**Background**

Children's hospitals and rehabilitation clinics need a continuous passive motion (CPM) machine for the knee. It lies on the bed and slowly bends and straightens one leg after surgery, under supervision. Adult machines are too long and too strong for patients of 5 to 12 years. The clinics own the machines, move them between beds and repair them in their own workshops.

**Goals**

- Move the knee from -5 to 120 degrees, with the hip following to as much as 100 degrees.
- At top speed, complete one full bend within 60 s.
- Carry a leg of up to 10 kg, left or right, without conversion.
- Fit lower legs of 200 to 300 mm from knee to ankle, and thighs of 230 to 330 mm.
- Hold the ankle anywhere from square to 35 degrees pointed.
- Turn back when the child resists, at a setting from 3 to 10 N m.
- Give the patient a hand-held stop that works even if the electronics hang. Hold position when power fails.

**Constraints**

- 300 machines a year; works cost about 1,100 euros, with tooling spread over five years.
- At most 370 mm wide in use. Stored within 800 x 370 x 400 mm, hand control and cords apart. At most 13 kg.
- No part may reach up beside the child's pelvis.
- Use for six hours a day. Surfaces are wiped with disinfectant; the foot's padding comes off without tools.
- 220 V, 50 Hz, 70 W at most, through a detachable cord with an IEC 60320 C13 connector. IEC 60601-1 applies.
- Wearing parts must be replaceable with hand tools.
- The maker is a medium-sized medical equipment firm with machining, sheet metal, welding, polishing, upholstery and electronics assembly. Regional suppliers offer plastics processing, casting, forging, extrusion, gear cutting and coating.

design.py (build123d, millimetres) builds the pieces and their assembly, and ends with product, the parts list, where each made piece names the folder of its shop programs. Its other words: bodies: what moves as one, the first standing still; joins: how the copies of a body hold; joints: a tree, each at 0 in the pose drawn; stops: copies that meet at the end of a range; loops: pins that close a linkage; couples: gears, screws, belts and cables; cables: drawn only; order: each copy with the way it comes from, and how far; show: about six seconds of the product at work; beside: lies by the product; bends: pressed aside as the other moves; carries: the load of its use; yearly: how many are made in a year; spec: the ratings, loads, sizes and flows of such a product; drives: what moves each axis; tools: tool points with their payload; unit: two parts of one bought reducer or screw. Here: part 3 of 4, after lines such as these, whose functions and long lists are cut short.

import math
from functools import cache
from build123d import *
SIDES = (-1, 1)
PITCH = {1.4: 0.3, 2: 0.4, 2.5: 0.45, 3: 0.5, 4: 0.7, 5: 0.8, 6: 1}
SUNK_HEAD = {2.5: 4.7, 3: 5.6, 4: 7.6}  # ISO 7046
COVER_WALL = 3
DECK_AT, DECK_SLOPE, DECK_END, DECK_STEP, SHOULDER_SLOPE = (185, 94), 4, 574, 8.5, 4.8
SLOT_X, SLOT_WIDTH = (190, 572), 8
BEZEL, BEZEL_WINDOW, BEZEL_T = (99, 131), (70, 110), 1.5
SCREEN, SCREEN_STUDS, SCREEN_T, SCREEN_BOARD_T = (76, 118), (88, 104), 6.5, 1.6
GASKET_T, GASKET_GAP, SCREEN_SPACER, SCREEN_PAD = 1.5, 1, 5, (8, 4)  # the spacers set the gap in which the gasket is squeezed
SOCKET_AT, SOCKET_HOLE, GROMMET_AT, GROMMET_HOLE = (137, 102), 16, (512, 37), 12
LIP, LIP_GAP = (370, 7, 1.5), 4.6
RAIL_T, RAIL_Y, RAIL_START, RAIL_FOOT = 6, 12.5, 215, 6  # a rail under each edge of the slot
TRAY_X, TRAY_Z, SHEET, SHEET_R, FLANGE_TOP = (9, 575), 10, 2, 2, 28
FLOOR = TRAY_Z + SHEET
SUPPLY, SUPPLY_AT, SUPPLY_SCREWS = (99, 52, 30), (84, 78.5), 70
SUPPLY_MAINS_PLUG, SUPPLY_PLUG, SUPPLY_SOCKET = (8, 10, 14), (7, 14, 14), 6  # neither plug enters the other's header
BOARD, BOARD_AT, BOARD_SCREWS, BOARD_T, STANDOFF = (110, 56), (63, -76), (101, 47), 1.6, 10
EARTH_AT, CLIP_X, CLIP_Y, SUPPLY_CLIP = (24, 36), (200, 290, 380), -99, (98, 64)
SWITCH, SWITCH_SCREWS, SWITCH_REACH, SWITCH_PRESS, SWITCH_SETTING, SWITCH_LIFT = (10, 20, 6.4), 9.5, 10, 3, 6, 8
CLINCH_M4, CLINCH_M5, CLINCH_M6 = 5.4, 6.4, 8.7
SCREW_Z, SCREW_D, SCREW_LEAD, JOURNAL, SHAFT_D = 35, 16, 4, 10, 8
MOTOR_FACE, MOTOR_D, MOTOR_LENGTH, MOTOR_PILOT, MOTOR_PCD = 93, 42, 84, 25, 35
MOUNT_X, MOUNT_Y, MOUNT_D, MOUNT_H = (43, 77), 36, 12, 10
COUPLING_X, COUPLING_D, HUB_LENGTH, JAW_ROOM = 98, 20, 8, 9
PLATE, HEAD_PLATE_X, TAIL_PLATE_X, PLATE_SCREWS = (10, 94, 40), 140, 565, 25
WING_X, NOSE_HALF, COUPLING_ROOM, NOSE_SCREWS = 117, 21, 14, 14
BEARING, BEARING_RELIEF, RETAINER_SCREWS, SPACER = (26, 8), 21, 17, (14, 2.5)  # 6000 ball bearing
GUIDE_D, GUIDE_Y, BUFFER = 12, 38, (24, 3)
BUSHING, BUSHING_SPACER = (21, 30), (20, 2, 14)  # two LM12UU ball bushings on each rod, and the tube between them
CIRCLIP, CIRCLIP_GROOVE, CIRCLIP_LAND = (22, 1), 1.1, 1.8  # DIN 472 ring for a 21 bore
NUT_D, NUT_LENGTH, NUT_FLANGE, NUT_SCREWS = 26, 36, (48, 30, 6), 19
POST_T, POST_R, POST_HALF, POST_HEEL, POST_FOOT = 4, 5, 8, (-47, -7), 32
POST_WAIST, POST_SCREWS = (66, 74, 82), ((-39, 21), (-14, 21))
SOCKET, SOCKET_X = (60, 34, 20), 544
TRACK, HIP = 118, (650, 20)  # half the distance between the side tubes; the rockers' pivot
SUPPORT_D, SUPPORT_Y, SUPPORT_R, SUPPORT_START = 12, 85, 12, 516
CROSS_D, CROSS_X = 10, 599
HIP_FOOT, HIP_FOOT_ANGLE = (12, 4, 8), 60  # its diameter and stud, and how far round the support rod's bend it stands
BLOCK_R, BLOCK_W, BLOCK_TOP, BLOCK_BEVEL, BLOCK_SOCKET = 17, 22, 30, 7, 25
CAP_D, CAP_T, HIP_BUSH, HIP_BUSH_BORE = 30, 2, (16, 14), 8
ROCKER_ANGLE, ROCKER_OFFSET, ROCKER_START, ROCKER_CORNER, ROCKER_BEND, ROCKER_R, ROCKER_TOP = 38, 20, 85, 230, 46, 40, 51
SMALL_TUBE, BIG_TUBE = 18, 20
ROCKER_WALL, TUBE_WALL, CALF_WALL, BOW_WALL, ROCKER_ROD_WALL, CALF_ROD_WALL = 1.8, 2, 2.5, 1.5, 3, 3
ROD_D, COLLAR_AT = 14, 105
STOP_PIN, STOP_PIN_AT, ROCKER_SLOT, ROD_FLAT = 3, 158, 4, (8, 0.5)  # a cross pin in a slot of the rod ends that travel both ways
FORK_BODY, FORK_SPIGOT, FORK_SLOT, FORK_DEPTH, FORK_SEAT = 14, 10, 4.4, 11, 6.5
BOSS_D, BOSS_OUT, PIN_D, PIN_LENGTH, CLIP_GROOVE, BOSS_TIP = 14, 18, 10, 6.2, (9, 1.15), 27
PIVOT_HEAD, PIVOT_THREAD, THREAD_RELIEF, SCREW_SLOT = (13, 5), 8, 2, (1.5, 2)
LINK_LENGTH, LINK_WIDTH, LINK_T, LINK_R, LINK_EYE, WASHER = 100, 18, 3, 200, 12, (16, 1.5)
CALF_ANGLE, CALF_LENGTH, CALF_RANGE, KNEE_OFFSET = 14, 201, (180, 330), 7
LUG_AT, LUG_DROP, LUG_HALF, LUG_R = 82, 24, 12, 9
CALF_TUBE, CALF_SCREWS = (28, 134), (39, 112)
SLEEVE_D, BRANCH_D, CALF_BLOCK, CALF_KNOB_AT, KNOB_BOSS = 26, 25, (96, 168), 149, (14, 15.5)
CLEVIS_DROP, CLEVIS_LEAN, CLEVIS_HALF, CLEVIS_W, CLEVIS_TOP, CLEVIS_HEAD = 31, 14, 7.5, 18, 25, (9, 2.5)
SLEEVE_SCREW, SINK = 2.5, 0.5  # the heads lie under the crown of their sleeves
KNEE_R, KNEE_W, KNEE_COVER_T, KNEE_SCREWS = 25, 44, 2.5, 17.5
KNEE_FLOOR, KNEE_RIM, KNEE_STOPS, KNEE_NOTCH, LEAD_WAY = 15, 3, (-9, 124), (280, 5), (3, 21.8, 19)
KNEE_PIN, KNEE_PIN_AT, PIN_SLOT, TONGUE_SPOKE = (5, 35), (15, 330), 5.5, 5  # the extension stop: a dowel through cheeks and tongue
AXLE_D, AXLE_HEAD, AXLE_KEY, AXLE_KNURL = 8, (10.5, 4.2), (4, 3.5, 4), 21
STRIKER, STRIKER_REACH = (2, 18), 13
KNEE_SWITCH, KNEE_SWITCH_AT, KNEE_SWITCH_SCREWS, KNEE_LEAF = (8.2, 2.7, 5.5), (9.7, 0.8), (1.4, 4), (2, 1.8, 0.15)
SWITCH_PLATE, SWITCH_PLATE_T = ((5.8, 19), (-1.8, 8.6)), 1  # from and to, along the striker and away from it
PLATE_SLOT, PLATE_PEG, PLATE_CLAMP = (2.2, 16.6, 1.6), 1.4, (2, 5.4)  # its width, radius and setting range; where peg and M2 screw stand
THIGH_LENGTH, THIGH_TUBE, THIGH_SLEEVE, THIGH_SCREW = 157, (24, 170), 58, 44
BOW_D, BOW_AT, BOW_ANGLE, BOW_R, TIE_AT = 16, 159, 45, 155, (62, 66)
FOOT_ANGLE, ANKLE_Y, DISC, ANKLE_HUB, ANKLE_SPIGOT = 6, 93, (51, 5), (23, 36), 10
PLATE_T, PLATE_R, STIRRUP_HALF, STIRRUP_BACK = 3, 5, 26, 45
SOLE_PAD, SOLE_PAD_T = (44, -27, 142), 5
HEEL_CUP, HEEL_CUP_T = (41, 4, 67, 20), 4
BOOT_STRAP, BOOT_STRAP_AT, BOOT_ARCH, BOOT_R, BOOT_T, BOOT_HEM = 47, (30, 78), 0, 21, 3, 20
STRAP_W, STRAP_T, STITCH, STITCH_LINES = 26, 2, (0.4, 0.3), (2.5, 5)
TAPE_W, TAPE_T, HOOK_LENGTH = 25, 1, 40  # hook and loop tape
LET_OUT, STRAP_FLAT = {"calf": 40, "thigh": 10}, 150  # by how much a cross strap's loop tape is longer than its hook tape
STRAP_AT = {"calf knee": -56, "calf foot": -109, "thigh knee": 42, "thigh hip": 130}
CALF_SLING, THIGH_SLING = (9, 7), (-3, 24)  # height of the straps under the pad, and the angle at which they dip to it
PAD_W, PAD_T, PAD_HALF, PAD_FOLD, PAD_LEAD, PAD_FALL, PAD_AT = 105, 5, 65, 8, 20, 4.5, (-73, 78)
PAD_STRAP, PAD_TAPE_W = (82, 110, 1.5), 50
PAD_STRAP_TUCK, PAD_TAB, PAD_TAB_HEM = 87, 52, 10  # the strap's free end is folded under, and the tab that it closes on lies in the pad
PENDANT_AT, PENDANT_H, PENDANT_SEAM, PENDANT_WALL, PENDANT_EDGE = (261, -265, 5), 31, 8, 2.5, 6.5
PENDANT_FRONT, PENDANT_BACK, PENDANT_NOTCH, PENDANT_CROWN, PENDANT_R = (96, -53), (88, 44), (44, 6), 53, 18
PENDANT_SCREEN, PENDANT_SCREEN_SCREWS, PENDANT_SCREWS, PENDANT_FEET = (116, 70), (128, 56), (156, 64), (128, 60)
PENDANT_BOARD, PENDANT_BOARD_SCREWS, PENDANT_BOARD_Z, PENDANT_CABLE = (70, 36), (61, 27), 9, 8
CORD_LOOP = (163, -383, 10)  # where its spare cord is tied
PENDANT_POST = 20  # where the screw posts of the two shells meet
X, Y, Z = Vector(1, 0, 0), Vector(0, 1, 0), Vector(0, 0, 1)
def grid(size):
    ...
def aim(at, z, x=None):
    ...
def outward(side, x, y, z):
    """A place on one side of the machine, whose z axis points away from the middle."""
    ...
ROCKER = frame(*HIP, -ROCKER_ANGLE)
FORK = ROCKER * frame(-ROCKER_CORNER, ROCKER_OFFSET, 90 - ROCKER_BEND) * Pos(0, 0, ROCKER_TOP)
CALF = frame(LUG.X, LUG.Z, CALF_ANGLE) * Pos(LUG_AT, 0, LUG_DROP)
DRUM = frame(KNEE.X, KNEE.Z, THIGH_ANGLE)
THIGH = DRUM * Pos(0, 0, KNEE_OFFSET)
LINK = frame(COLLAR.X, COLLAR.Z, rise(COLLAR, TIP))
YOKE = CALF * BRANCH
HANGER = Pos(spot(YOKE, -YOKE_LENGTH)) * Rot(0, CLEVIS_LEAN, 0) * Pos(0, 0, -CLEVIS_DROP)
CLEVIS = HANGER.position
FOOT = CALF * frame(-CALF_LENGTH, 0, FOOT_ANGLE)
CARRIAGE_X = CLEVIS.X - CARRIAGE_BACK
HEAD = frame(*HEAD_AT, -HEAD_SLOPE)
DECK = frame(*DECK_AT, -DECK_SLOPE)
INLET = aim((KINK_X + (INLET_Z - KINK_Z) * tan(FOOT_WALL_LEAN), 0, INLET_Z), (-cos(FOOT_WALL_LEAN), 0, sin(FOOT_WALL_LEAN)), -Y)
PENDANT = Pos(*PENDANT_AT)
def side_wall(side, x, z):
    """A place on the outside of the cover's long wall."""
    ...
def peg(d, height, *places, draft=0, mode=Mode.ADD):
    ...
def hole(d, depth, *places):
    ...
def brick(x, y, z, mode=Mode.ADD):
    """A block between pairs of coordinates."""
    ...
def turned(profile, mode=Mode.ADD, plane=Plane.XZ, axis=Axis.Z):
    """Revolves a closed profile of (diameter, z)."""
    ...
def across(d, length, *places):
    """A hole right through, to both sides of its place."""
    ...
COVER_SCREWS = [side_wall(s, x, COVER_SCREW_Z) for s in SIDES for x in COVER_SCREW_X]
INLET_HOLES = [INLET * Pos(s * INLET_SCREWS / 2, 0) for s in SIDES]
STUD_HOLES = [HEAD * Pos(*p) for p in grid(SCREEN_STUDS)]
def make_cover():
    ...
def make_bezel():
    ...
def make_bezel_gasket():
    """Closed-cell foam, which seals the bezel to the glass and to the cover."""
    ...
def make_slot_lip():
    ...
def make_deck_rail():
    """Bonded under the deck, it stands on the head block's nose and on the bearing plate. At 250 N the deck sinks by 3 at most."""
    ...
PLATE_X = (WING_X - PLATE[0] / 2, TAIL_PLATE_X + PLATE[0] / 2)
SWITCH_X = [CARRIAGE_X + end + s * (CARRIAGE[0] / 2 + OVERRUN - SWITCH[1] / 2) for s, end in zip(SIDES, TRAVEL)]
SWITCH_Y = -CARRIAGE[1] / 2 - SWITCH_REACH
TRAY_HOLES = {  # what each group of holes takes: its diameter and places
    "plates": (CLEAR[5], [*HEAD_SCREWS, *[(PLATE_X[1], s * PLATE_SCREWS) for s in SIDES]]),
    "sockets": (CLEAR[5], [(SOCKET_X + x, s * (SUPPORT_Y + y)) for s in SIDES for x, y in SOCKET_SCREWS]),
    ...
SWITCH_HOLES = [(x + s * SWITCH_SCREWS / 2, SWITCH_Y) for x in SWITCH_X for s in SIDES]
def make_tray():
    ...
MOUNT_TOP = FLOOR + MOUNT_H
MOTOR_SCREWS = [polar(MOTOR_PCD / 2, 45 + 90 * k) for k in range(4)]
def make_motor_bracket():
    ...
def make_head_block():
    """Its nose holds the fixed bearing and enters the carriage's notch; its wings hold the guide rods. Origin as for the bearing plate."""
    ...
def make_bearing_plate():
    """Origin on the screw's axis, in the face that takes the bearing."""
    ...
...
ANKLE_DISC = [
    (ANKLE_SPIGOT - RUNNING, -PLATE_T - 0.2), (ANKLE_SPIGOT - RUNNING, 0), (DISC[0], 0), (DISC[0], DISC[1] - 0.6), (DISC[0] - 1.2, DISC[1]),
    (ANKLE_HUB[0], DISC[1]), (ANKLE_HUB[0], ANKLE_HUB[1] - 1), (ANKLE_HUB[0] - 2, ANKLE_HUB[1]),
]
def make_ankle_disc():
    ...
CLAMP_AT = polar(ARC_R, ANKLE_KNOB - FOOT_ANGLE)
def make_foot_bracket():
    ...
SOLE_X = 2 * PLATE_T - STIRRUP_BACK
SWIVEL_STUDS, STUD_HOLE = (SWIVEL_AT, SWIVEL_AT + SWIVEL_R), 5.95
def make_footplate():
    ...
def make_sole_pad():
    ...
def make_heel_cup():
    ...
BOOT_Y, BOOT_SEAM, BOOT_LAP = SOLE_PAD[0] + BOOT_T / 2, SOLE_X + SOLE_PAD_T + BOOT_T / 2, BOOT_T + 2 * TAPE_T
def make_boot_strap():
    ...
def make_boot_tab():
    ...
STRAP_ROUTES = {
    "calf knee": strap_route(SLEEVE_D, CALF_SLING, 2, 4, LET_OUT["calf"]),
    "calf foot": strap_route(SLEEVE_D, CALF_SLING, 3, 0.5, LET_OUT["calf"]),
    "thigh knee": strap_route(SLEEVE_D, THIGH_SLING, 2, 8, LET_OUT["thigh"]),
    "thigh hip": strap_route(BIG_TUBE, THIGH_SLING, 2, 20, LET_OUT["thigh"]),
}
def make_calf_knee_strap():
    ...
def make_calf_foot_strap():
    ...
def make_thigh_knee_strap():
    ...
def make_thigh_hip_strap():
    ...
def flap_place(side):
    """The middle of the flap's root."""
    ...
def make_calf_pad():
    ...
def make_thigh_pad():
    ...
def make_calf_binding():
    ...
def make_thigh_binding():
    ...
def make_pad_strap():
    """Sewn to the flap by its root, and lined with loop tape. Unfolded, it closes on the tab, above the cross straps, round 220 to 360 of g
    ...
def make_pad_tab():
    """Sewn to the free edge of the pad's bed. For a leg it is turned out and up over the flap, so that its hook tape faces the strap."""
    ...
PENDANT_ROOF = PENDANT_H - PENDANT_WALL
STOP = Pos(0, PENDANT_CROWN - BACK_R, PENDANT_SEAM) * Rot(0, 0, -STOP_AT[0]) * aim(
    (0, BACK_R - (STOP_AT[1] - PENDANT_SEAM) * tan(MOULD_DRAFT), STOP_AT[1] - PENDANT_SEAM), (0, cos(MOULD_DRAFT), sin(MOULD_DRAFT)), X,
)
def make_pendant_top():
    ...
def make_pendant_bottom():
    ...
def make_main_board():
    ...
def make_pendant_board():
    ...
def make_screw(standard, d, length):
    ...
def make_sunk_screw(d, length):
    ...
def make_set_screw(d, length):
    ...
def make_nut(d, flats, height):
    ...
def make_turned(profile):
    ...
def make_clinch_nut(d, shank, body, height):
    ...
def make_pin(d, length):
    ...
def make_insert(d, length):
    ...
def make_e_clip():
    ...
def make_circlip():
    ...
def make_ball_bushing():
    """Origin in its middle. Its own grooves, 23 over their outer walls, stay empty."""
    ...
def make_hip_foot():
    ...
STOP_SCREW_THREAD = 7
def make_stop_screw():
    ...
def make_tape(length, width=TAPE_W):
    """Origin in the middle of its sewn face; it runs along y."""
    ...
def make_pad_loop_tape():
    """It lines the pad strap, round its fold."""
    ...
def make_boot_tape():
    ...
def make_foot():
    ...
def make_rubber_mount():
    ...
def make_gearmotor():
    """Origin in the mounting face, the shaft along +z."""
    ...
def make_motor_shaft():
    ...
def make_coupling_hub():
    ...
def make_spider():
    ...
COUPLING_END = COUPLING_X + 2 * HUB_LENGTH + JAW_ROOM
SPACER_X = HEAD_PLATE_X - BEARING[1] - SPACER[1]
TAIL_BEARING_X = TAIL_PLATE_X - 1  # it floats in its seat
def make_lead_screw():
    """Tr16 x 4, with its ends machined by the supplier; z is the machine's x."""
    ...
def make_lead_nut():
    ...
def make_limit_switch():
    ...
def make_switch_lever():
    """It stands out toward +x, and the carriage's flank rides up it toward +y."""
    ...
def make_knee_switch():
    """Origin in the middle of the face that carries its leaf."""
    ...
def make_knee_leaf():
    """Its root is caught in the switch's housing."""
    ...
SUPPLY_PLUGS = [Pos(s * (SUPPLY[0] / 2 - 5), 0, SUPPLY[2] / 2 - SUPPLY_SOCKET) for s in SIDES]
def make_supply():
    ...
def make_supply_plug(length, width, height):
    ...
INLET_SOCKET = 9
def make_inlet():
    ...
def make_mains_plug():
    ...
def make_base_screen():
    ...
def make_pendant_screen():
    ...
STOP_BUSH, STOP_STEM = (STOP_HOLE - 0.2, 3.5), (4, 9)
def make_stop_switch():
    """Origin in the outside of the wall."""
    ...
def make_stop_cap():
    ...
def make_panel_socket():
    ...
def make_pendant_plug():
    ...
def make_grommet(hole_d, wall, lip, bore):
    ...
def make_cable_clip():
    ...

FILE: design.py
def make_ring_terminal(d):
    with BuildPart() as terminal:
        turned(ring_profile(2 * d, d + 0.3, 0.8))
        brick((d - 1, 9), (-2, 2), (0, 0.8))
        brick((8, 14), (-2, 2), (0, 4))
    return terminal.part


CORD_D = 4.5
TIED_CORD = BIG_TUBE / 2 + CORD_D / 2


def make_cable_tie():
    with BuildPart() as tie:
        for grow, mode in ((1, Mode.ADD), (0, Mode.SUBTRACT)):
            r, small = BIG_TUBE / 2 + grow, CORD_D / 2 + grow
            side = math.degrees(math.asin((r - small) / TIED_CORD))
            with BuildSketch():
                with BuildLine():
                    big, low = CenterArc((0, 0), r, -side, 180 + 2 * side), CenterArc((0, -TIED_CORD), small, 180 + side, 180 - 2 * side)
                    Line(big @ 1, low @ 0)
                    Line(low @ 1, big @ 0)
                make_face()
            extrude(amount=1.25, both=True, mode=mode)
        brick((-2, 2), (BIG_TUBE / 2 + 0.5, BIG_TUBE / 2 + 4), (-2, 2))
    return tie.part


def make_tube_plug():
    bore = BIG_TUBE - 2 * TUBE_WALL + 0.5
    return make_turned([(0, -6), (bore, -6), (bore, 0), (BIG_TUBE, 0), (BIG_TUBE, 1.5), (BIG_TUBE - 5, 3), (0, 3)])


def make_star_knob(lobes, d, stud, hub):
    """Origin under its hub, with an M6 stud below."""
    with BuildPart() as knob:
        with BuildSketch(Plane.XY.offset(hub)):
            Circle(d / 2)
            with PolarLocations(0.6 * d, lobes):
                Circle(d * (0.1 + 0.85 / lobes), mode=Mode.SUBTRACT)
            fillet(vertices(), 1)
        extrude(amount=10)
        peg(14, hub)
        peg(6, stud, (0, 0, -stud))
        hole(d / 2, 0.4, (0, 0, hub + 10))
    return knob.part


def make_round_knob(d, stem, stud):
    """With an M6 stud below its stem."""
    with BuildPart() as knob:
        turned(solid_profile([(11, 0), (11, stem), (d, stem), (d, stem + 10), (d - 3, stem + 12)]))
        peg(6, stud, (0, 0, -stud))
    return knob.part


SENSOR_T, SENSOR_ROTOR = (1.6, 2.8), 7


def make_knee_sensor():
    """A flat potentiometer on its plate; one end of the plate forks round a boss of the drum, and the cover holds it down."""
    with BuildPart() as sensor:
        brick((-9, KNEE_SCREWS - 2.5), (-12, 12), (0, SENSOR_T[0]))
        across(7.7, 6, (KNEE_SCREWS, 0))
        across(KNEE_PIN[0] + 1, 6, PIN_CENTRE)
        brick((-6, 6), (-6, 6), (0, sum(SENSOR_T)))
        across(SENSOR_ROTOR + 0.1, 10, (0, 0))
    return sensor.part


def make_sensor_rotor():
    d, flat, _ = AXLE_KEY
    with BuildPart() as rotor:
        turned(ring_profile(SENSOR_ROTOR, d + 0.04, sum(SENSOR_T)))
        brick((-d / 2, d / 2), (flat - d / 2 + 0.02, d / 2 + 0.5), (0, sum(SENSOR_T)))
    return rotor.part


def along_screw(x, y=0, x_dir=Y):
    return aim((x, y, SCREW_Z), X, x_dir)


def below(name):
    """Under the tray, for each hole of that group."""
    return [aim((x, y, TRAY_Z), -Z) for x, y in TRAY_HOLES[name][1]]


def above(name, z=FLOOR):
    return [Pos(x, y, z) for x, y in TRAY_HOLES[name][1]]


def both(place, x=0, z=0):
    return [place * Pos(x, s * TRACK, z) for s in SIDES]


def facing(place, x=0, z=0):
    """As both, but the right one is rolled over, so that their +y sides face each other."""
    return [p * Rot(180 * k, 0, 0) for k, p in enumerate(both(place, x, z))]


def outside(place, x, y, z=0):
    return [place * outward(s, x, TRACK + y, z) for s in SIDES]


def inside(place, x, y, z=0):
    return [place * aim((x, s * (TRACK - y), z), Y * -s, X) for s in SIDES]


def through(place, x, y):
    return outside(place, x, y) + inside(place, x, y)


SWITCH_Z = FLOOR + SWITCH_LIFT + SWITCH[2] / 2
SWITCHES = [aim((x, SWITCH_Y, SWITCH_Z), Z * -s, Y) for s, x in zip(SIDES, SWITCH_X)]
SLIDE = Pos(CARRIAGE_X, 0, SCREW_Z)
NUT_FACE = CARRIAGE_X + NOTCH_FLOOR
LINK_Y = BOSS_OUT + WASHER[1] + LINK_T / 2
STAR_STUD, CALF_STUD, ANKLE_STEM, ANKLE_STUD = 25, 16, 32, 14
SCREEN_BACK = [p * aim((0, 0, -SCREEN_T - SCREEN_BOARD_T), -Z, X) for p in STUD_HOLES]
BEZEL_EARTH = SCREEN_BACK[1] * Rot(0, 0, 90)
KNEE_FACES = outside(DRUM, 0, DRUM_HALF) + inside(DRUM, 0, DRUM_HALF)
SENSOR, LEFT_DRUM = DRUM * outward(-1, 0, TRACK + KNEE_FLOOR, 0), both(DRUM)[0]
AXLES = [p * Rot(0, 0, 180 * k) for k, p in enumerate(outside(CALF, 0, 0, -KNEE_OFFSET))]
CALF_PAD = CALF * Pos(PAD_AT[0], 0, CALF_SLING[0] + STRAP_T / 2)
THIGH_PAD = THIGH * Pos(PAD_AT[1], 0, THIGH_SLING[0] + STRAP_T / 2) * Rot(0, 0, 180)
FLAPS = [pad * flap_place(s) * Pos(0, 0, PAD_T / 2) for s, pad in zip(SIDES, (CALF_PAD, THIGH_PAD))]
PAD_STRAPS = [p * Rot(0, 0, 90 - 90 * s) for s, p in zip(SIDES, FLAPS)]
STRAPS = {kind: (CALF if "calf" in kind else THIGH) * Pos(x, 0) for kind, x in STRAP_AT.items()}
PAD_TABS = [pad * Pos(0, s * PAD_HALF, PAD_T) * Rot(0, 0, 90 + 90 * s) for s, pad in zip(SIDES, (CALF_PAD, THIGH_PAD))]
LAPS = {kind: STRAPS[kind] * Pos(0, 0, route[0][1] - STRAP_T / 2) for kind, route in STRAP_ROUTES.items()}
LOOP_TAPES = {limb: [p * Rot(180, 0, 0) for kind, p in LAPS.items() if limb in kind] for limb in LET_OUT}
HOOK_TAPES = [
    *[p * Pos(0, -LET_OUT[kind.split()[0]] / 2, -2 * TAPE_T) for kind, p in LAPS.items()],
    *[FOOT * aim((BOOT_ARCH + BOOT_LAP - BOOT_T / 2, BOOT_Y - BOOT_R - HOOK_LENGTH / 2, z), -X, Z) for z in BOOT_STRAP_AT],
]

SWITCH_SCREW_SEATS = [
    p * Pos(0, 0, SWITCH_PLATE_T + KNEE_SWITCH[1]) for pair in zip(*(on_pocket_floor(y, x) for x, y in KNEE_SWITCH_TAPS)) for p in pair
]
DC_CLIP = Pos(*SUPPLY_CLIP, FLOOR + SUPPLY[2]) * Rot(0, 0, 40)
MAINS_PLUG = INLET * Pos(INLET_SOCKET, 0)
SWIVEL_BACK = [FOOT * aim((-STIRRUP_BACK, 0, z), -X) for z in SWIVEL_STUDS]

if __name__ == "__main__":
    cover, bezel, slot_lip, tray, motor_bracket = make_cover(), make_bezel(), make_slot_lip(), make_tray(), make_motor_bracket()
    bearing_plate, retainer, guide_rod = make_bearing_plate(), make_retainer(), make_guide_rod()
    rod_socket, support_rod = make_rod_socket(), make_support_rod()
    hip_cap, hip_bush, pivot_screw = make_hip_cap(), make_hip_bush(), make_pivot_screw()
    rocker_rod, rocker_fork, rocker_boss = make_rocker_rod(), make_rocker_fork(), make_rocker_boss()
    curved_link, link_bush, link_washer = make_curved_link(), make_link_bush(), make_link_washer()
    eye_bush, thigh_boss = make_eye_bush(), make_thigh_boss()
    calf_tube, calf_lug, calf_block, calf_rod, ankle_disc = make_calf_tube(), make_calf_lug(), make_calf_block(), make_calf_rod(), make_ankle_disc()
    knee_tongue, knee_drum, knee_cover, knee_axle = make_knee_tongue(), make_knee_drum(), make_knee_cover(), make_knee_axle()
    fork_pin, thigh_tube, boot_strap, boot_tab, pad_strap = make_fork_pin(), make_thigh_tube(), make_boot_strap(), make_boot_tab(), make_pad_strap()
    foot, rubber_mount, coupling_hub = make_foot(), make_rubber_mount(), make_coupling_hub()
    limit_switch, cable_clip, cable_tie = make_limit_switch(), make_cable_clip(), make_cable_tie()
    outer_ring, inner_ring = make_ring(BEARING[0], 15.3, BEARING[1]), make_ring(15.1, JOURNAL, BEARING[1])
    ball_bushing, circlip, bushing_spacer, deck_rail = make_ball_bushing(), make_circlip(), make_bushing_spacer(), make_deck_rail()
    screen_spacer, screen_pad = make_ring(SCREEN_SPACER, 3.2, SCREEN_T + GASKET_GAP), make_ring(SCREEN_PAD[0], SCREEN_SPACER, SCREEN_PAD[1])
    switch_spacer, hip_foot, rocker_pin, stop_screw = make_ring(5, 2.2, SWITCH_LIFT), make_hip_foot(), make_pin(STOP_PIN, SMALL_TUBE), make_stop_screw()
    knee_switch, knee_leaf, switch_plate, switch_insert = make_knee_switch(), make_knee_leaf(), make_switch_plate(), make_insert(PLATE_CLAMP[0], 3)
    large_bush, small_bush, knee_pin = make_knee_bush(), make_small_knee_bush(), make_pin(*KNEE_PIN)
    hook_tape, boot_tape, loop_tape, thigh_tape = make_tape(HOOK_LENGTH), make_boot_tape(), *[make_tape(HOOK_LENGTH + v) for v in LET_OUT.values()]
    pad_tab, pad_hook_tape, pad_loop_tape = make_pad_tab(), make_tape(HOOK_LENGTH, PAD_TAPE_W), make_pad_loop_tape()
    switch_lever, buffer = make_switch_lever(), make_ring(BUFFER[0], GUIDE_D - 0.4, BUFFER[1])
    nut_m3, washer_m6, cross_pin, standoff = make_nut(3, 5.5, 2.4), make_ring(12, 6.4, 1.6), make_pin(3, COUPLING_D - 2), make_ring(4.2, 3, STANDOFF)
    cover_nut, foot_nut = make_clinch_nut(4, CLINCH_M4, 7.9, 2), make_clinch_nut(5, CLINCH_M5, 8.7, 2)
    ankle_nut = make_clinch_nut(6, CLINCH_M6, 11, 4)
    bezel_stud, sole_stud, cover_insert = make_pin(3, 15), make_pin(6, 15), make_insert(2.5, 4)
    rocker_knob, calf_knob = make_star_knob(5, 35, STAR_STUD, 6), make_star_knob(7, 33, CALF_STUD, 7)
    switch_nut, ankle_knob = make_nut(2, 4, 1.6), make_round_knob(22, ANKLE_STEM, ANKLE_STUD)
    e_clip, tube_plug, pendant_foot = make_e_clip(), make_tube_plug(), make_turned(solid_profile([(10, -5), (12, 0)]))
    assembly = Compound(children=[
        Pos() * tray,  # Tray-1
        Pos() * cover,  # Cover-1
        *[p * make_sunk_screw(4, 8) for p in COVER_SCREWS],  # Cover screw
        *[p * aim((0, 0, -COVER_WALL - SHEET), -Z) * cover_nut for p in COVER_SCREWS],  # Cover nut
        HEAD * Pos(0, 0, GASKET_GAP) * bezel,  # Bezel-1
        HEAD * Pos(0, 0, (GASKET_GAP - GASKET_T) / 2) * make_bezel_gasket(),  # Bezel gasket-1
        *[p * aim((0, 0, GASKET_GAP + BEZEL_T), -Z) * bezel_stud for p in STUD_HOLES],  # Bezel stud
        *[p * Pos(0, 0, -SCREEN_T) * screen_spacer for p in STUD_HOLES],  # Screen spacer
        *[p * Pos(0, 0, -(SCREEN_T + COVER_WALL + SCREEN_PAD[1]) / 2) * screen_pad for p in STUD_HOLES],  # Screen pad
        HEAD * make_base_screen(),  # Base screen-1
        BEZEL_EARTH * make_ring_terminal(3),  # Bezel terminal-1
        *[p * Pos(0, 0, 0.8 * (k == 1)) * nut_m3 for k, p in enumerate(SCREEN_BACK)],  # Screen nut
        *[DECK * Pos(sum(SLOT_X) / 2 - DECK_AT[0] - 5, s * (LIP_GAP + LIP[1]) / 2, -COVER_WALL) * slot_lip for s in SIDES],  # Slot lip
        *[Pos(0, s * RAIL_Y) * Rot(90, 0, 0) * deck_rail for s in SIDES],  # Deck rail
        INLET * make_inlet(),  # Mains inlet-1
        *[p * Pos(0, 0, 2) * make_screw("ISO7045", 3, 10) for p in INLET_HOLES],  # Inlet screw
        *[p * aim((0, 0, -COVER_WALL), -Z) * nut_m3 for p in INLET_HOLES],  # Inlet nut
        MAINS_PLUG * make_mains_plug(),  # Mains plug-1
        side_wall(-1, *SOCKET_AT) * make_panel_socket(),  # Pendant socket-1
        side_wall(-1, *SOCKET_AT) * aim((0, 0, -COVER_WALL), -Z) * make_nut(SOCKET_HOLE - 0.2, 19, 3),  # Socket nut-1
        side_wall(-1, *SOCKET_AT) * make_pendant_plug(),  # Pendant plug-1
        side_wall(-1, *GROMMET_AT) * make_grommet(GROMMET_HOLE, COVER_WALL, 19, CORD_D),  # Grommet-1
        *[p * foot_nut for p in above("front feet")],  # Foot nut
        *[p * foot for p in above("front feet", TRAY_Z) + above("rear feet", TRAY_Z)],  # Foot
        *[p * Pos(0, 0, 4) * make_screw("ISO7380", 5, 10) for p in below("front feet")],  # Front foot screw
        *[p * Pos(0, 0, 4) * make_screw("ISO7380", 5, 16) for p in below("rear feet")],  # Rear foot screw
        *[p * standoff for p in above("standoffs", TRAY_Z)],  # Standoff
        Pos(*BOARD_AT, TRAY_Z + STANDOFF) * make_main_board(),  # Main board-1
        *[p * make_screw("ISO7045", 3, 6) for p in above("standoffs", TRAY_Z + STANDOFF + BOARD_T)],  # Board screw
        Pos(*SUPPLY_AT, FLOOR) * make_supply(),  # Power supply-1
        Pos(*SUPPLY_AT, FLOOR) * SUPPLY_PLUGS[0] * make_supply_plug(*SUPPLY_MAINS_PLUG),  # Supply mains plug-1
        Pos(*SUPPLY_AT, FLOOR) * SUPPLY_PLUGS[1] * make_supply_plug(*SUPPLY_PLUG),  # Supply plug-1
        *[p * make_screw("ISO7045", 3, 6) for p in below("supply")],  # Supply screw
        Pos(*EARTH_AT, TRAY_Z) * make_pin(4, 10),  # Earth stud-1
        Pos(*EARTH_AT, FLOOR) * Rot(0, 0, 110) * make_ring_terminal(4),  # Earth terminal-1
        Pos(*EARTH_AT, FLOOR + 0.8) * make_nut(4, 7, 3.2),  # Earth nut-1
        *[p * cable_clip for p in (*[Pos(x, CLIP_Y, FLOOR) for x in CLIP_X], DC_CLIP)],  # Cable clip
        *[p * limit_switch for p in SWITCHES],  # Limit switch
        *[p * switch_lever for p in SWITCHES],  # Switch lever
        *[aim((x, y, TRAY_Z), -Z) * make_screw("ISO7045", 2, 20) for x, y in SWITCH_HOLES],  # Switch screw
        *[Pos(x, y, FLOOR) * switch_spacer for x, y in SWITCH_HOLES],  # Switch spacer
        *[Pos(x, y, SWITCH_Z + SWITCH[2] / 2) * switch_nut for x, y in SWITCH_HOLES],  # Switch nut
        *[p * rubber_mount for p in above("mounts")],  # Rubber mount
        *[p * make_screw("ISO7380", 4, 6) for p in above("mounts", MOUNT_TOP + SHEET) + below("mounts")],  # Mount screw
        Pos() * motor_bracket,  # Motor bracket-1
        along_screw(MOTOR_FACE) * make_gearmotor(),  # Gearmotor-1
        along_screw(MOTOR_FACE) * make_motor_shaft(),  # Motor shaft-1
        *[along_screw(MOTOR_FACE + SHEET) * Pos(*p) * make_screw("ISO7380", 4, 8) for p in MOTOR_SCREWS],  # Motor screw
        along_screw(COUPLING_X) * coupling_hub,  # Coupling hub-1
        aim((COUPLING_END, 0, SCREW_Z), -X, Z) * coupling_hub,  # Coupling hub-2
        along_screw(COUPLING_X + HUB_LENGTH + 0.25) * make_spider(),  # Spider-1
        aim((COUPLING_X + HUB_LENGTH / 2, 1 - COUPLING_D / 2, SCREW_Z), Y) * cross_pin,  # Cross pin-1
        Pos(COUPLING_END - HUB_LENGTH / 2, 0, SCREW_Z + 1 - COUPLING_D / 2) * cross_pin,  # Cross pin-2
        along_screw(0) * make_lead_screw(),  # Lead screw-1
        along_screw(SPACER_X - 5) * make_nut(JOURNAL, 16, 5),  # Lock nut-1
        along_screw(SPACER_X) * make_bearing_spacer(),  # Bearing spacer-1
        *[along_screw(x) * outer_ring for x in (HEAD_PLATE_X - BEARING[1], TAIL_BEARING_X)],  # Bearing outer ring
        *[along_screw(x) * inner_ring for x in (HEAD_PLATE_X - BEARING[1], TAIL_BEARING_X)],  # Bearing inner ring
        Pos(HEAD_PLATE_X, 0, SCREW_Z) * make_head_block(),  # Head block-1
        Pos(TAIL_PLATE_X, 0, SCREW_Z) * Rot(0, 0, 180) * bearing_plate,  # Bearing plate-1
        along_screw(HEAD_PLATE_X) * retainer,  # Retainer-1
        *[along_screw(HEAD_PLATE_X + SHEET, s * RETAINER_SCREWS) * make_screw("ISO7045", 3, 8) for s in SIDES],  # Retainer screw
        *[p * make_screw("ISO7380", 5, 12) for p in below("plates")],  # Plate screw
        *[along_screw(WING_X - PLATE[0], s * GUIDE_Y) * guide_rod for s in SIDES],  # Guide rod
        *[Pos(x, s * GUIDE_Y, SCREW_Z + GUIDE_D / 2 + 10) * make_set_screw(5, 10) for x in PLATE_X for s in SIDES],  # Guide set screw
        *[along_screw(x, s * GUIDE_Y) * buffer for x in (WING_X, TAIL_PLATE_X - BUFFER[1]) for s in SIDES],  # Buffer
        SLIDE * make_carriage(),  # Carriage-1
        *[along_screw(CARRIAGE_X + end * (BUSHING[1] + BUSHING_SPACER[2]) / 2, s * GUIDE_Y) * ball_bushing for end in SIDES for s in SIDES],  # Ball bushing
        *[SLIDE * Pos(0, s * GUIDE_Y) * bushing_spacer for s in SIDES],  # Bushing spacer
        *[SLIDE * p * Pos(0, 0, -CIRCLIP_LAND - CIRCLIP_GROOVE) * circlip for end in SIDES for p in bushing_mouths(end)],  # Circlip
        along_screw(NUT_FACE) * make_lead_nut(),  # Lead nut-1
        *[aim((NUT_FACE - NUT_FLANGE[2], s * NUT_SCREWS, SCREW_Z), -X) * make_screw("ISO7380", 5, 14) for s in SIDES],  # Nut screw
        Pos(CLEVIS.X, 0) * make_post(),  # Post-1
        *[Pos(CLEVIS.X + x, y, CARRIAGE_TOP + POST_T) * make_screw("ISO7380", 5, 12) for x, y in POST_SCREWS],  # Post screw
        *[Pos(SOCKET_X, s * SUPPORT_Y, FLOOR) * rod_socket for s in SIDES],  # Rod socket
        *[p * make_screw("ISO7380", 5, 12) for p in below("sockets")],  # Socket screw
        *[p * make_screw("ISO7380", 5, 14) for p in below("rods")],  # Rod screw
        *[Pos(HIP[0], s * SUPPORT_Y, HIP[1]) * Rot(90 - 90 * s, 0, 0) * support_rod for s in SIDES],  # Support rod
        Pos(CROSS_X, 0, HIP[1]) * Rot(0, 0, 90) * Rot(90, 0, 0) * make_cross_member(),  # Cross member-1
        *[Pos(HIP[0] + HIP_FOOT_AT[0], s * (SUPPORT_Y + HIP_FOOT_AT[1]), HIP[1] - SUPPORT_D / 2) * hip_foot for s in SIDES],  # Hip foot
        both(ROCKER)[0] * make_left_hip_block(),  # Left hip block-1
        both(ROCKER)[1] * make_right_hip_block(),  # Right hip block-1
        *[p * hip_bush for p in outside(ROCKER, 0, -BLOCK_W / 2)],  # Hip bush
        *[p * hip_cap for p in outside(ROCKER, 0, BLOCK_W / 2 - CAP_T)],  # Hip cap
        *[p * pivot_screw for p in outside(ROCKER, 0, SUPPORT_END - TRACK + PIN_LENGTH) + outside(THIGH, THIGH_LENGTH, GROOVE_AT)],  # Pivot screw
        *[p * rocker_rod for p in facing(ROCKER, ROD_ROOT, ROCKER_OFFSET)],  # Rocker rod
        *[p * make_set_screw(4, 4) for p in inside(ROCKER, BLOCK_SET_SCREW[0], BLOCK_W / 2 - ROD_FLAT[1], ROCKER_OFFSET)],  # Block set screw
        both(ROCKER, 0, ROCKER_OFFSET)[0] * make_left_rocker_tube(),  # Left rocker tube-1
        both(ROCKER, 0, ROCKER_OFFSET)[1] * make_right_rocker_tube(),  # Right rocker tube-1
        *[p * rocker_pin for p in outside(ROCKER, -STOP_PIN_AT, -SMALL_TUBE / 2, ROCKER_OFFSET)],  # Rocker pin
        *[p * Rot(0, 0, 180 * k) * rocker_fork for k, p in enumerate(both(FORK))],  # Rocker fork
        *[p * rocker_boss for p in outside(ROCKER, -COLLAR_AT, 0, ROCKER_OFFSET)],  # Rocker boss
        *[p * e_clip for p in outside(ROCKER, -COLLAR_AT, GROOVE_AT + 0.02, ROCKER_OFFSET)],  # Link clip
        *[p * Rot(0, 0, 20) * rocker_knob for p in outside(ROCKER, -COLLAR_AT, ROD_D / 2 + STAR_STUD, ROCKER_OFFSET)],  # Rocker knob
        *[p * fork_pin for p in outside(FORK, 0, FORK_SEAT)],  # Fork pin
        *[LINK * Pos(0, s * (TRACK + LINK_Y)) * Rot(90, 0, 0) * curved_link for s in SIDES],  # Curved link
        *[p * link_bush for x in (0, LINK_LENGTH) for p in outside(LINK, x, BOSS_OUT)],  # Link bush
        *[p * link_washer for x in (0, LINK_LENGTH) for p in outside(LINK, x, LINK_Y + LINK_T / 2 + 0.1)],  # Link washer
        YOKE * make_drive_yoke(),  # Drive yoke-1
        HANGER * make_clevis(),  # Clevis-1
        Pos(CLEVIS) * outward(-1, 0, CLEVIS_W / 2 - CLEVIS_HEAD[1], 0) * make_clevis_pin(),  # Clevis pin-1
        *[p * eye_bush for p in [*outside(FORK, 0, -POST_T / 2), Pos(CLEVIS) * outward(-1, 0, -POST_T / 2, 0)]],  # Eye bush
        *[p * calf_block for p in both(CALF)],  # Calf block
        *[p * calf_knob for p in outside(CALF, -CALF_KNOB_AT, ROD_D / 2 + CALF_STUD)],  # Calf knob
        *[p * stop_screw for p in inside(CALF, -CALF_KNOB_AT, KNOB_BOSS[1])],  # Calf stop screw
        *[p * calf_tube for p in both(CALF)],  # Calf tube
        *[p * Rot(90, 0, 0) * calf_lug for p in both(CALF, -LUG_AT, -LUG_DROP)],  # Calf lug
        *[YOKE * p * Pos(0, 0, (BRANCH_D - SMALL_TUBE) / 2 - SINK) * make_sunk_screw(3, 6) for p in YOKE_TAPS],  # Yoke screw
        *[p * make_sunk_screw(SLEEVE_SCREW, 5) for tube, x in ((CALF, -CALF_SCREWS[1]), (CALF, -CALF_SCREWS[0]), (THIGH, THIGH_SCREW)) for p in through(tube, x, SLEEVE_D / 2 - SINK)],  # Sleeve screw
        *[p * knee_tongue for p in both(CALF, 0, -KNEE_OFFSET)],  # Knee tongue
        *[p * knee_axle for p in AXLES],  # Knee axle
        AXLES[0] * STRIKER_HOLE * Pos(0, 0, STRIKER_REACH - STRIKER[1]) * make_pin(*STRIKER),  # Striker pin-1
        *[p * knee_drum for p in both(DRUM)],  # Knee drum
        *[p * large_bush for p in outside(DRUM, 0, -KNEE_FLOOR)],  # Knee bush
        *[p * small_bush for p in inside(DRUM, 0, -KNEE_FLOOR)],  # Small knee bush
        *[p * knee_pin for p in outside(DRUM, PIN_CENTRE[0], -KNEE_PIN[1] / 2, PIN_CENTRE[1])],  # Knee stop pin
        *[p * Pos(s * KNEE_SCREWS, 0) * cover_insert for p in KNEE_FACES for s in SIDES],  # Cover insert
        *[p * knee_cover for p in KNEE_FACES],  # Knee cover
        *[p * Pos(s * KNEE_SCREWS, 0, KNEE_COVER_T) * make_sunk_screw(2.5, 6) for p in KNEE_FACES[:2] for s in SIDES],  # Knee screw
        *[p * Pos(s * KNEE_SCREWS, 0, KNEE_COVER_T) * make_sunk_screw(2.5, 6) for p in KNEE_FACES[2:] for s in SIDES],  # Black knee screw
        *[LEFT_DRUM * p * knee_switch for p in KNEE_SWITCHES],  # Knee limit switch
        *[LEFT_DRUM * p * knee_leaf for p in KNEE_SWITCHES],  # Knee switch leaf
        *[LEFT_DRUM * p * switch_plate for p in SWITCH_PLATES],  # Switch plate
        *[LEFT_DRUM * p * make_screw("LOW HEAD", KNEE_SWITCH_SCREWS[0], 3.5) for p in SWITCH_SCREW_SEATS],  # Knee switch screw
        *[LEFT_DRUM * p * switch_insert for p in on_pocket_floor(PLATE_CLAMP[1])],  # Switch insert
        *[LEFT_DRUM * p * Pos(0, 0, SWITCH_PLATE_T) * make_screw("ISO7045", PLATE_CLAMP[0], 4) for p in on_pocket_floor(PLATE_CLAMP[1])],  # Setting screw
        SENSOR * make_knee_sensor(),  # Knee sensor-1
        outside(CALF, 0, KNEE_FLOOR, -KNEE_OFFSET)[0] * make_sensor_rotor(),  # Sensor rotor-1
        *[p * thigh_tube for p in facing(THIGH)],  # Thigh tube
        THIGH * Pos(BOW_AT, 0) * make_thigh_bow(),  # Thigh bow-1
        *[p * thigh_boss for p in outside(THIGH, THIGH_LENGTH, 0)],  # Thigh boss
        *[p * aim((0, 0, 0), X) * tube_plug for p in both(THIGH, THIGH_TUBE[1])],  # Tube plug
        *[both(THIGH, t)[0] * aim((0, 0, 0), X, Y) * cable_tie for t in TIE_AT],  # Cable tie
        *[p * calf_rod for p in facing(CALF, -CALF_LENGTH)],  # Calf rod
        *[p * ankle_disc for p in outside(CALF, -CALF_LENGTH, -DISC_ROD)],  # Ankle disc
        FOOT * make_foot_bracket(),  # Foot bracket-1
        *[p * ankle_nut for p in inside(FOOT, CLAMP_AT[0], DISC_ROD + PLATE_T, CLAMP_AT[1])],  # Ankle nut
        *[p * washer_m6 for p in inside(FOOT, 0, DISC_ROD - ANKLE_DISC[0][1]) + SWIVEL_BACK],  # Washer
        *[p * make_screw("ISO4762", 6, 30) for p in inside(FOOT, 0, DISC_ROD - ANKLE_DISC[0][1] + 1.6)],  # Ankle screw
        *[p * ankle_knob for p in outside(FOOT, CLAMP_AT[0], DISC[1] - DISC_ROD, CLAMP_AT[1])],  # Ankle knob
        FOOT * make_footplate(),  # Footplate-1
        *[FOOT * aim((SOLE_X, 0, z), -X) * sole_stud for z in SWIVEL_STUDS],  # Sole stud
        SWIVEL_BACK[0] * Pos(0, 0, 1.6) * make_nut(6, 10, 7),  # Swivel nut-1
        SWIVEL_BACK[1] * Pos(0, 0, 1.6) * make_turned([(6, 0), (16, 0), (16, 1), (24, 1), (24, 6), (6, 6)]),  # Swivel knob-1
        FOOT * aim((SOLE_X, 0, 0), X, Y) * make_sole_pad(),  # Sole pad-1
        FOOT * Pos(SOLE_X + SOLE_PAD_T + HEEL_CUP[2] / 2, 0) * make_heel_cup(),  # Heel cup-1
        *[FOOT * Pos(0, 0, z) * boot_strap for z in BOOT_STRAP_AT],  # Boot strap
        *[FOOT * Pos(0, 0, z) * boot_tab for z in BOOT_STRAP_AT],  # Boot tab
        *[FOOT * Pos(0, 0, z) * boot_tape for z in BOOT_STRAP_AT],  # Boot loop tape
        STRAPS["calf knee"] * make_calf_knee_strap(),  # Calf knee strap-1
        STRAPS["calf foot"] * make_calf_foot_strap(),  # Calf foot strap-1
        STRAPS["thigh knee"] * make_thigh_knee_strap(),  # Thigh knee strap-1
        STRAPS["thigh hip"] * make_thigh_hip_strap(),  # Thigh hip strap-1
        CALF_PAD * make_calf_pad(),  # Calf pad-1
        THIGH_PAD * make_thigh_pad(),  # Thigh pad-1
        FLAPS[0] * make_calf_binding(),  # Calf binding-1
        FLAPS[1] * make_thigh_binding(),  # Thigh binding-1
        *[p * pad_strap for p in PAD_STRAPS],  # Pad strap
        *[p * pad_loop_tape for p in PAD_STRAPS],  # Pad loop tape
        *[p * pad_tab for p in PAD_TABS],  # Pad tab
        *[p * Pos(0, PAD_TAB_HEM + HOOK_LENGTH / 2, PAD_STRAP[2]) * pad_hook_tape for p in PAD_TABS],  # Pad hook tape
        *[p * loop_tape for p in LOOP_TAPES["calf"]],  # Loop tape
        *[p * thigh_tape for p in LOOP_TAPES["thigh"]],  # Thigh loop tape
        *[p * hook_tape for p in HOOK_TAPES],  # Hook tape
        PENDANT * make_pendant_bottom(),  # Pendant bottom-1
        PENDANT * make_pendant_top(),  # Pendant top-1
        PENDANT * STOP * make_stop_switch(),  # Stop switch-1

        PENDANT * STOP * make_nut(STOP_BUSH[0], 10, 2),  # Stop nut-1
        PENDANT * STOP * make_stop_cap(),  # Stop button-1
        PENDANT * Pos(0, 0, PENDANT_ROOF) * make_pendant_screen(),  # Pendant screen-1
        PENDANT * Pos(0, 0, PENDANT_BOARD_Z) * make_pendant_board(),  # Pendant board-1
        *[PENDANT * aim((x, y, PENDANT_ROOF - SCREEN_T - SCREEN_BOARD_T), -Z) * make_screw("TAPPING", 2.9, 8) for x, y in grid(PENDANT_SCREEN_SCREWS)],  # Pendant screen screw
        *[PENDANT * Pos(x, y, PENDANT_BOARD_Z + BOARD_T) * make_screw("TAPPING", 2.9, 8) for x, y in grid(PENDANT_BOARD_SCREWS)],  # Pendant board screw
        *[PENDANT * aim((x, y, PENDANT_POST - PENDANT_WALL), -Z) * make_screw("TAPPING", 2.9, 9.5) for x, y in grid(PENDANT_SCREWS)],  # Pendant screw
        PENDANT * Pos(0, PENDANT_CROWN, PENDANT_SEAM) * Rot(-90, 0, 0) * make_grommet(PENDANT_CABLE, PENDANT_WALL + 0.1, 11, 5),  # Pendant grommet-1
        aim(CORD_LOOP, (1, -0.7, 0)) * make_ring(2 * CORD_LOOP[2], 2 * CORD_LOOP[2] - 2, 4),  # Twist tie-1
        *[PENDANT * Pos(x, y) * pendant_foot for x, y in grid(PENDANT_FEET)],  # Pendant foot
    ])


def made(material, finish, **more):
    return {"material": material, "finish": finish, **more}


def bought(name, finish=None, material=None, grams=None, **more):
    return {"bought": name, **{k: v for k, v in (("finish", finish), ("material", material), ("grams", grams)) if v}, **more}


def thread(male, d, start, end, pitch=None):
    start, end = ([0, 0, p] if isinstance(p, (int, float)) else list(p) for p in (start, end))
    return {"male": male, "d": d, "pitch": pitch or PITCH[d], "from": start, "to": end}


def copies(name, first, last=None):
    return [f"{name}-{k}" for k in (range(first, last + 1) if last else range(1, first + 1))]


def joined(kind, some, others):
    """Each of some to its fellow among others, or all of them to one."""
    others = [others] * len(some) if isinstance(others, str) else others
    return [[a, b, kind] for a, b in zip(some, others)]


STAINLESS, ALUMINIUM, SHEET_ALUMINIUM = "stainless steel 304", "aluminium 6061-T6", "aluminium 5052-H32"
STEEL, BRASS, NYLON = "steel DC01", "brass C360", "PA6-GF30"
POLISHED, BLACK, LEATHER, WHITE = "chrome", "#1c1c1e plastic", "#222224 plastic", "#f2f0ec plastic"
MOTOR = "planetary gear motor 24 V DC 20 W, 30:1, 100 rpm, 0.9 N m, 42 mm, with a Hall encoder in its end cap"
SCREW_SET = "lead screw Tr16x4 with bronze flange nut"
COUPLING = "jaw coupling 20 x 25, bores 8, cross-drilled"
POT = "rotary position sensor, 10 k potentiometer on its plate, 4 mm D bore"
MICROSWITCH = "sealed lever microswitch 30 V DC 3 A with leads"
KNEE_MICROSWITCH = "ultra-subminiature leaf microswitch 8.2 x 2.7, normally closed, 30 V DC 0.5 A"
STOP_BUTTON = "latching push switch with 7 mm bush, nut and red cap, normally closed, 30 V DC 0.5 A"
DISPLAY = "5 inch serial touch display 5 V 2 W"

MADE = {
    "Tray": made(STEEL, "black paint"),
    "Cover": made("ABS V0", WHITE),
    "Bezel": made(SHEET_ALUMINIUM, "black paint"),
    "Bezel gasket": made("foam", "black rubber"),
    "Slot lip": made("rubber", "black rubber"),
    "Main board": made("FR4", "green plastic"),
    "Pendant board": made("FR4", "green plastic"),
    "Motor bracket": made(STEEL, "zinc steel"),
    "Retainer": made(STEEL, "zinc steel"),
    "Bearing spacer": made(STAINLESS, STAINLESS),
    "Head block": made(ALUMINIUM, "aluminium"),
    "Bearing plate": made(ALUMINIUM, "aluminium"),
    "Guide rod": made("hardened shaft steel", "steel"),
    "Carriage": made(ALUMINIUM, "aluminium"),
    "Bushing spacer": made(ALUMINIUM, "aluminium"),
    "Post": made(STAINLESS, STAINLESS),
    "Rod socket": made(ALUMINIUM, "aluminium"),
    "Support rod": made(
        STAINLESS, POLISHED, threads=[thread(False, 6, (0, SUPPORT_END - SUPPORT_Y, 0), (0, SUPPORT_END - SUPPORT_Y - PIVOT_THREAD - 2, 0))],
    ),
    "Cross member": made(STAINLESS, POLISHED),
    "Left hip block": made(ALUMINIUM, "aluminium"),
    "Right hip block": made(ALUMINIUM, "aluminium"),
    "Hip bush": made(BRASS, "brass"),
    "Hip cap": made("rubber", "black rubber"),
    "Pivot screw": made("stainless steel 303", STAINLESS, threads=[thread(True, 6, -PIN_LENGTH - THREAD_RELIEF, -PIN_LENGTH - PIVOT_THREAD)]),
    "Rocker rod": made(STAINLESS, POLISHED),
    "Left rocker tube": made(STAINLESS, POLISHED),
    "Right rocker tube": made(STAINLESS, POLISHED),
    "Rocker fork": made(STAINLESS, POLISHED, threads=[thread(False, 5, (0, FORK_SLOT / 2, 0), (0, SMALL_TUBE / 2, 0))]),
    "Rocker boss": made(STAINLESS, POLISHED),
    "Curved link": made(STAINLESS, STAINLESS),
    "Link bush": made(BRASS, "brass"),
    "Link washer": made(BRASS, "brass"),
    "Eye bush": made(BRASS, "brass"),
    "Drive yoke": made(STAINLESS, POLISHED),
    "Clevis": made(STAINLESS, STAINLESS, threads=[thread(False, 5, (0, FORK_SLOT / 2, 0), (0, CLEVIS_W / 2, 0))]),
    **{
        name: made("stainless steel 303", STAINLESS, threads=[thread(True, 5, -PIN_SHANK - THREAD_RELIEF, PIN_TIP)])
        for name in ("Clevis pin", "Fork pin")
    },
    "Calf block": made("aluminium A356", "black paint"),
    "Calf tube": made(STAINLESS, POLISHED),
    "Calf lug": made(STAINLESS, POLISHED),
    "Calf rod": made(STAINLESS, POLISHED),
    "Knee tongue": made(NYLON, BLACK),
    "Knee drum": made(NYLON, BLACK),
    "Knee cover": made(SHEET_ALUMINIUM, "black paint"),
    "Knee axle": made("stainless steel 303", STAINLESS),
    "Thigh tube": made(STAINLESS, POLISHED),
    "Thigh bow": made(STAINLESS, POLISHED),
    "Thigh boss": made(STAINLESS, POLISHED, threads=[thread(False, 6, BIG_TUBE / 2, BOSS_OUT)]),
    "Ankle disc": made(ALUMINIUM, "aluminium"),
    "Foot bracket": made(SHEET_ALUMINIUM, "black paint"),
    "Footplate": made(SHEET_ALUMINIUM, "black paint"),
    **{name: made("leather", LEATHER) for name in ("Calf knee strap", "Calf foot strap", "Thigh knee strap", "Thigh hip strap")},
    **{name: made("leather", LEATHER) for name in ("Boot strap", "Boot tab", "Calf binding", "Thigh binding", "Pad strap")},
    **{name: made("foam", LEATHER) for name in ("Sole pad", "Heel cup", "Calf pad", "Thigh pad")},  # foam faced with leatherette
    "Pendant top": made("ABS", WHITE),
    "Pendant bottom": made("ABS", WHITE),
    "Deck rail": made(ALUMINIUM, "aluminium"),
    "Knee bush": made(BRASS, "brass"),
    "Small knee bush": made(BRASS, "brass"),
    "Switch plate": made(STAINLESS, STAINLESS),
    "Pad tab": made("leather", LEATHER),
}
STANDARD = {
    "Bezel stud": "STUD M3x15", "Screen nut": "ISO4032 M3", "Inlet screw": "ISO7045 M3x10", "Inlet nut": "ISO4032 M3", "Foot nut": "CLINCH M5",
    "Cover nut": "CLINCH M4",
    "Front foot screw": "ISO7380 M5x10", "Rear foot screw": "ISO7380 M5x16", "Standoff": "STANDOFF M3x10", "Board screw": "ISO7045 M3x6",
    "Supply screw": "ISO7045 M3x6", "Earth stud": "STUD M4x10", "Earth nut": "ISO4032 M4", "Switch screw": "ISO7045 M2x20", "Switch nut": "ISO4032 M2",
    "Mount screw": "ISO7380 M4x6", "Motor screw": "ISO7380 M4x8", "Lock nut": "ISO4035 M10x0.75",
    "Bearing outer ring": "BEARING 6000", "Bearing inner ring": "BEARING 6000", "Retainer screw": "ISO7045 M3x8", "Plate screw": "ISO7380 M5x12",
    "Guide set screw": "ISO4026 M5x10", "Nut screw": "ISO7380 M5x14", "Post screw": "ISO7380 M5x12", "Socket screw": "ISO7380 M5x12",
    "Rod screw": "ISO7380 M5x14", "Block set screw": "ISO4026 M4x4", "Link clip": "DIN6799 9",
    "Cover insert": "INSERT M2.5x4", "Switch insert": "INSERT M2x3", "Setting screw": "ISO7045 M2x4",
    "Striker pin": "ISO2338 2x18", "Ankle nut": "CLINCH M6", "Washer": "ISO7089 M6",
    "Ankle screw": "ISO4762 M6x30", "Sole stud": "STUD M6x15", "Swivel nut": "ISO7040 M6", "Pendant screen screw": "TAPPING 2.9x8",
    "Pendant board screw": "TAPPING 2.9x8", "Pendant screw": "TAPPING 2.9x9.5", "Pendant foot": "FOOT 12x5",
}
DARK = ("Bezel stud",)
BRIGHT = ("Ankle screw", "Washer", "Link clip")
SUNK_SCREWS = {
    "Cover screw": (4, 8, STAINLESS), "Yoke screw": (3, 6, STAINLESS), "Sleeve screw": (SLEEVE_SCREW, 5, STAINLESS), "Knee screw": (2.5, 6, STAINLESS),
    "Black knee screw": (2.5, 6, "blackened steel"),
}
UNITS = {
    **{
        name: bought(f"ISO 7046 countersunk screw M{d}x{length}", finish, STAINLESS, threads=[thread(True, d, (d - SUNK_HEAD[d]) / 2, -length)])
        for name, (d, length, finish) in SUNK_SCREWS.items()
    },
    "Knee switch screw": bought("low-head cross screw M1.4x3.5", STAINLESS, STAINLESS, threads=[thread(True, KNEE_SWITCH_SCREWS[0], 0, -3.5)]),
    "Knee stop pin": bought("hardened dowel pin ISO 8734 5x35", "steel", "bearing steel 100Cr6"),
    "Base screen": bought(DISPLAY, "#55636b plastic", "glass", 110),
    "Screen spacer": bought("round spacer 3.2 x 5 x 7.5", "brass", BRASS),
    "Screen pad": bought("rubber washer 5 x 8 x 4", "black rubber", "rubber"),
    "Pendant screen": bought(DISPLAY + ", side ears", "#4a5560 plastic", "glass", 100),
    "Mains inlet": bought("IEC C14 inlet 250 V 10 A with two-pole switch, T1A fuses and insulating boot", BLACK, "PA6-GF30 V0", 35),
    "Mains plug": bought("angled IEC C13 plug with moulded strain relief, of a detachable mains cord 250 V 10 A", BLACK, "PVC", 45),
    "Pendant socket": bought("GX16 panel socket, 5 pins, keyed", POLISHED, "zinc", 12, threads=[thread(True, SOCKET_HOLE - 0.2, 0, -11, 1)]),
    "Socket nut": bought("panel nut M16x1", POLISHED, "zinc", 3, threads=[thread(False, SOCKET_HOLE - 0.2, 0, 3, 1)]),
    "Pendant plug": bought("GX16 cable plug, 5 pins, keyed", "#8b8a88 plastic", "PVC", 18),
    "Grommet": bought("strain relief grommet for a 12 mm hole", "black rubber", "rubber"),
    "Pendant grommet": bought("strain relief grommet for an 8 mm hole", "#8b8a88 plastic", "rubber"),
    "Foot": bought("rubber foot 26 x 10 with steel washer", "black rubber", "rubber"),
    "Hip foot": bought("rubber buffer 12 x 14 with steel stud M4x8", "black rubber", "rubber", 4, threads=[thread(True, HIP_FOOT[1], 0, HIP_FOOT[2])]),
    "Supply plug": bought("keyed, insulated plug housing with crimp contacts, 4 ways, 7 A", "white plastic", "PA6 V0"),
    "Supply mains plug": bought("keyed, latching plug housing with crimp contacts and sheath grip, 2 ways, 250 V 7 A", "white plastic", "PA6 V0"),
    "Power supply": bought(
        "enclosed medical power supply with shrouded headers, 100-240 V AC in, 24 V 2.7 A 65 W out", BLACK, "PC V0", 230,
        threads=[thread(False, 3, (x, y, 0), (x, y, 6)) for x, y in grid((SUPPLY_SCREWS, SUPPLY[1] - 20))],
    ),
    "Earth terminal": bought("ring terminal M4", "brass", "copper"),
    "Bezel terminal": bought("ring terminal M3", "brass", "copper"),
    "Cross pin": bought("spring pin ISO 8752 3x18", "blackened steel", "spring steel"),
    "Rocker pin": bought("spring pin ISO 8752 3x18, stainless", STAINLESS, "stainless spring steel 301"),
    "Calf stop screw": bought(
        "slotted pan head screw M6x7 with full dog point, DIN 922", "blackened steel", "mild steel S235", threads=[thread(True, 6, 0, -STOP_SCREW_THREAD)],
    ),
    "Hook tape": bought("sew-on hook tape 25 x 40", BLACK, "fabric", flexible=True),
    "Loop tape": bought("sew-on loop tape 25 x 80", BLACK, "fabric", flexible=True),
    "Thigh loop tape": bought("sew-on loop tape 25 x 50", BLACK, "fabric", flexible=True),
    "Pad hook tape": bought("sew-on hook tape 50 x 40", BLACK, "fabric", flexible=True),
    "Pad loop tape": bought("sew-on loop tape 50 x 177", BLACK, "fabric", flexible=True),
    "Boot loop tape": bought("sew-on loop tape 25 x 92", BLACK, "fabric", flexible=True),
    "Cable clip": bought("self-adhesive cable clip", "white plastic", "PA6"),
    "Cable tie": bought("cable tie 2.5 x 100", BLACK, "PA6", flexible=True),
    "Twist tie": bought("twist tie 4 x 100", "white plastic", "PVC", flexible=True),
    "Limit switch": bought(MICROSWITCH, BLACK, "PBT-GF30", 6),
    "Switch lever": bought(MICROSWITCH, STAINLESS, "stainless spring steel 301", flexible=True),
    "Switch spacer": bought("round spacer 2.2 x 5 x 8", "white plastic", "PA6"),
    "Knee limit switch": bought(KNEE_MICROSWITCH, BLACK, "PBT-GF30"),
    "Knee switch leaf": bought(KNEE_MICROSWITCH, STAINLESS, "stainless spring steel 301", flexible=True),
    "Stop switch": bought(STOP_BUTTON, BLACK, "PA6", 5, threads=[thread(True, STOP_BUSH[0], -PENDANT_WALL, STOP_BUSH[1], 0.75)]),
    "Stop nut": bought(STOP_BUTTON, POLISHED, BRASS, threads=[thread(False, STOP_BUSH[0], 0, 2, 0.75)]),
    "Stop button": bought(STOP_BUTTON, "red plastic", "ABS"),
    "Circlip": bought("internal circlip DIN 472 21 x 1", "blackened steel", "spring steel"),
    "Rubber mount": bought(
        "rubber mount 12 x 10 with M4 steel inserts", "black rubber", "rubber", 5,
        threads=[thread(False, 4, 0, 4.5), thread(False, 4, MOUNT_H, MOUNT_H - 4.5)],
    ),
    "Gearmotor": bought(MOTOR, "zinc steel", "mild steel S235", 520, threads=[thread(False, 4, (*p, 0), (*p, -8)) for p in MOTOR_SCREWS]),
    "Motor shaft": bought(MOTOR, "steel", "steel C45"),
    "Coupling hub": bought(COUPLING, "aluminium", ALUMINIUM),
    "Spider": bought(COUPLING, "red plastic", "TPU"),
    "Lead screw": bought(SCREW_SET, "steel", "steel C45", 570, threads=[thread(True, JOURNAL, COUPLING_END + 1, SPACER_X + 1, 0.75)]),
    "Lead nut": bought(SCREW_SET, "bronze", "phosphor bronze"),
    "Ball bushing": bought("linear ball bushing LM12UU", "steel", "bearing steel 100Cr6", 42),
    "Buffer": bought("rubber washer 11.6 x 24 x 3", "black rubber", "rubber"),
    "Rocker knob": bought("star knob 35, M6x25", BLACK, "PA6", 18, threads=[thread(True, 6, 0, -STAR_STUD)]),
    "Calf knob": bought("star knob 33, M6x16", BLACK, "PA6", 16, threads=[thread(True, 6, 0, -CALF_STUD)]),
    "Ankle knob": bought("knurled knob 22 with long stem, M6x14", BLACK, "PA6", 28, threads=[thread(True, 6, 0, -ANKLE_STUD)]),
    "Swivel knob": bought("flat knurled nut 24 x 6, M6", "blackened steel", "mild steel S235", threads=[thread(False, 6, 0, 6)]),
    "Tube plug": bought("ribbed tube plug 20", BLACK, "TPE"),
    "Knee sensor": bought(POT, "green plastic", "PBT-GF30", 3),
    "Sensor rotor": bought(POT, "white plastic", "acetal (POM)"),
}
PIECES = {
    **{name: {"folder": name.lower().replace(" ", "_"), **piece} for name, piece in MADE.items()},
    **{name: bought(size, "blackened steel" if name in DARK else STAINLESS if name in BRIGHT else None) for name, size in STANDARD.items()},
    **UNITS,
}
HANDS = ("Left", "Right")
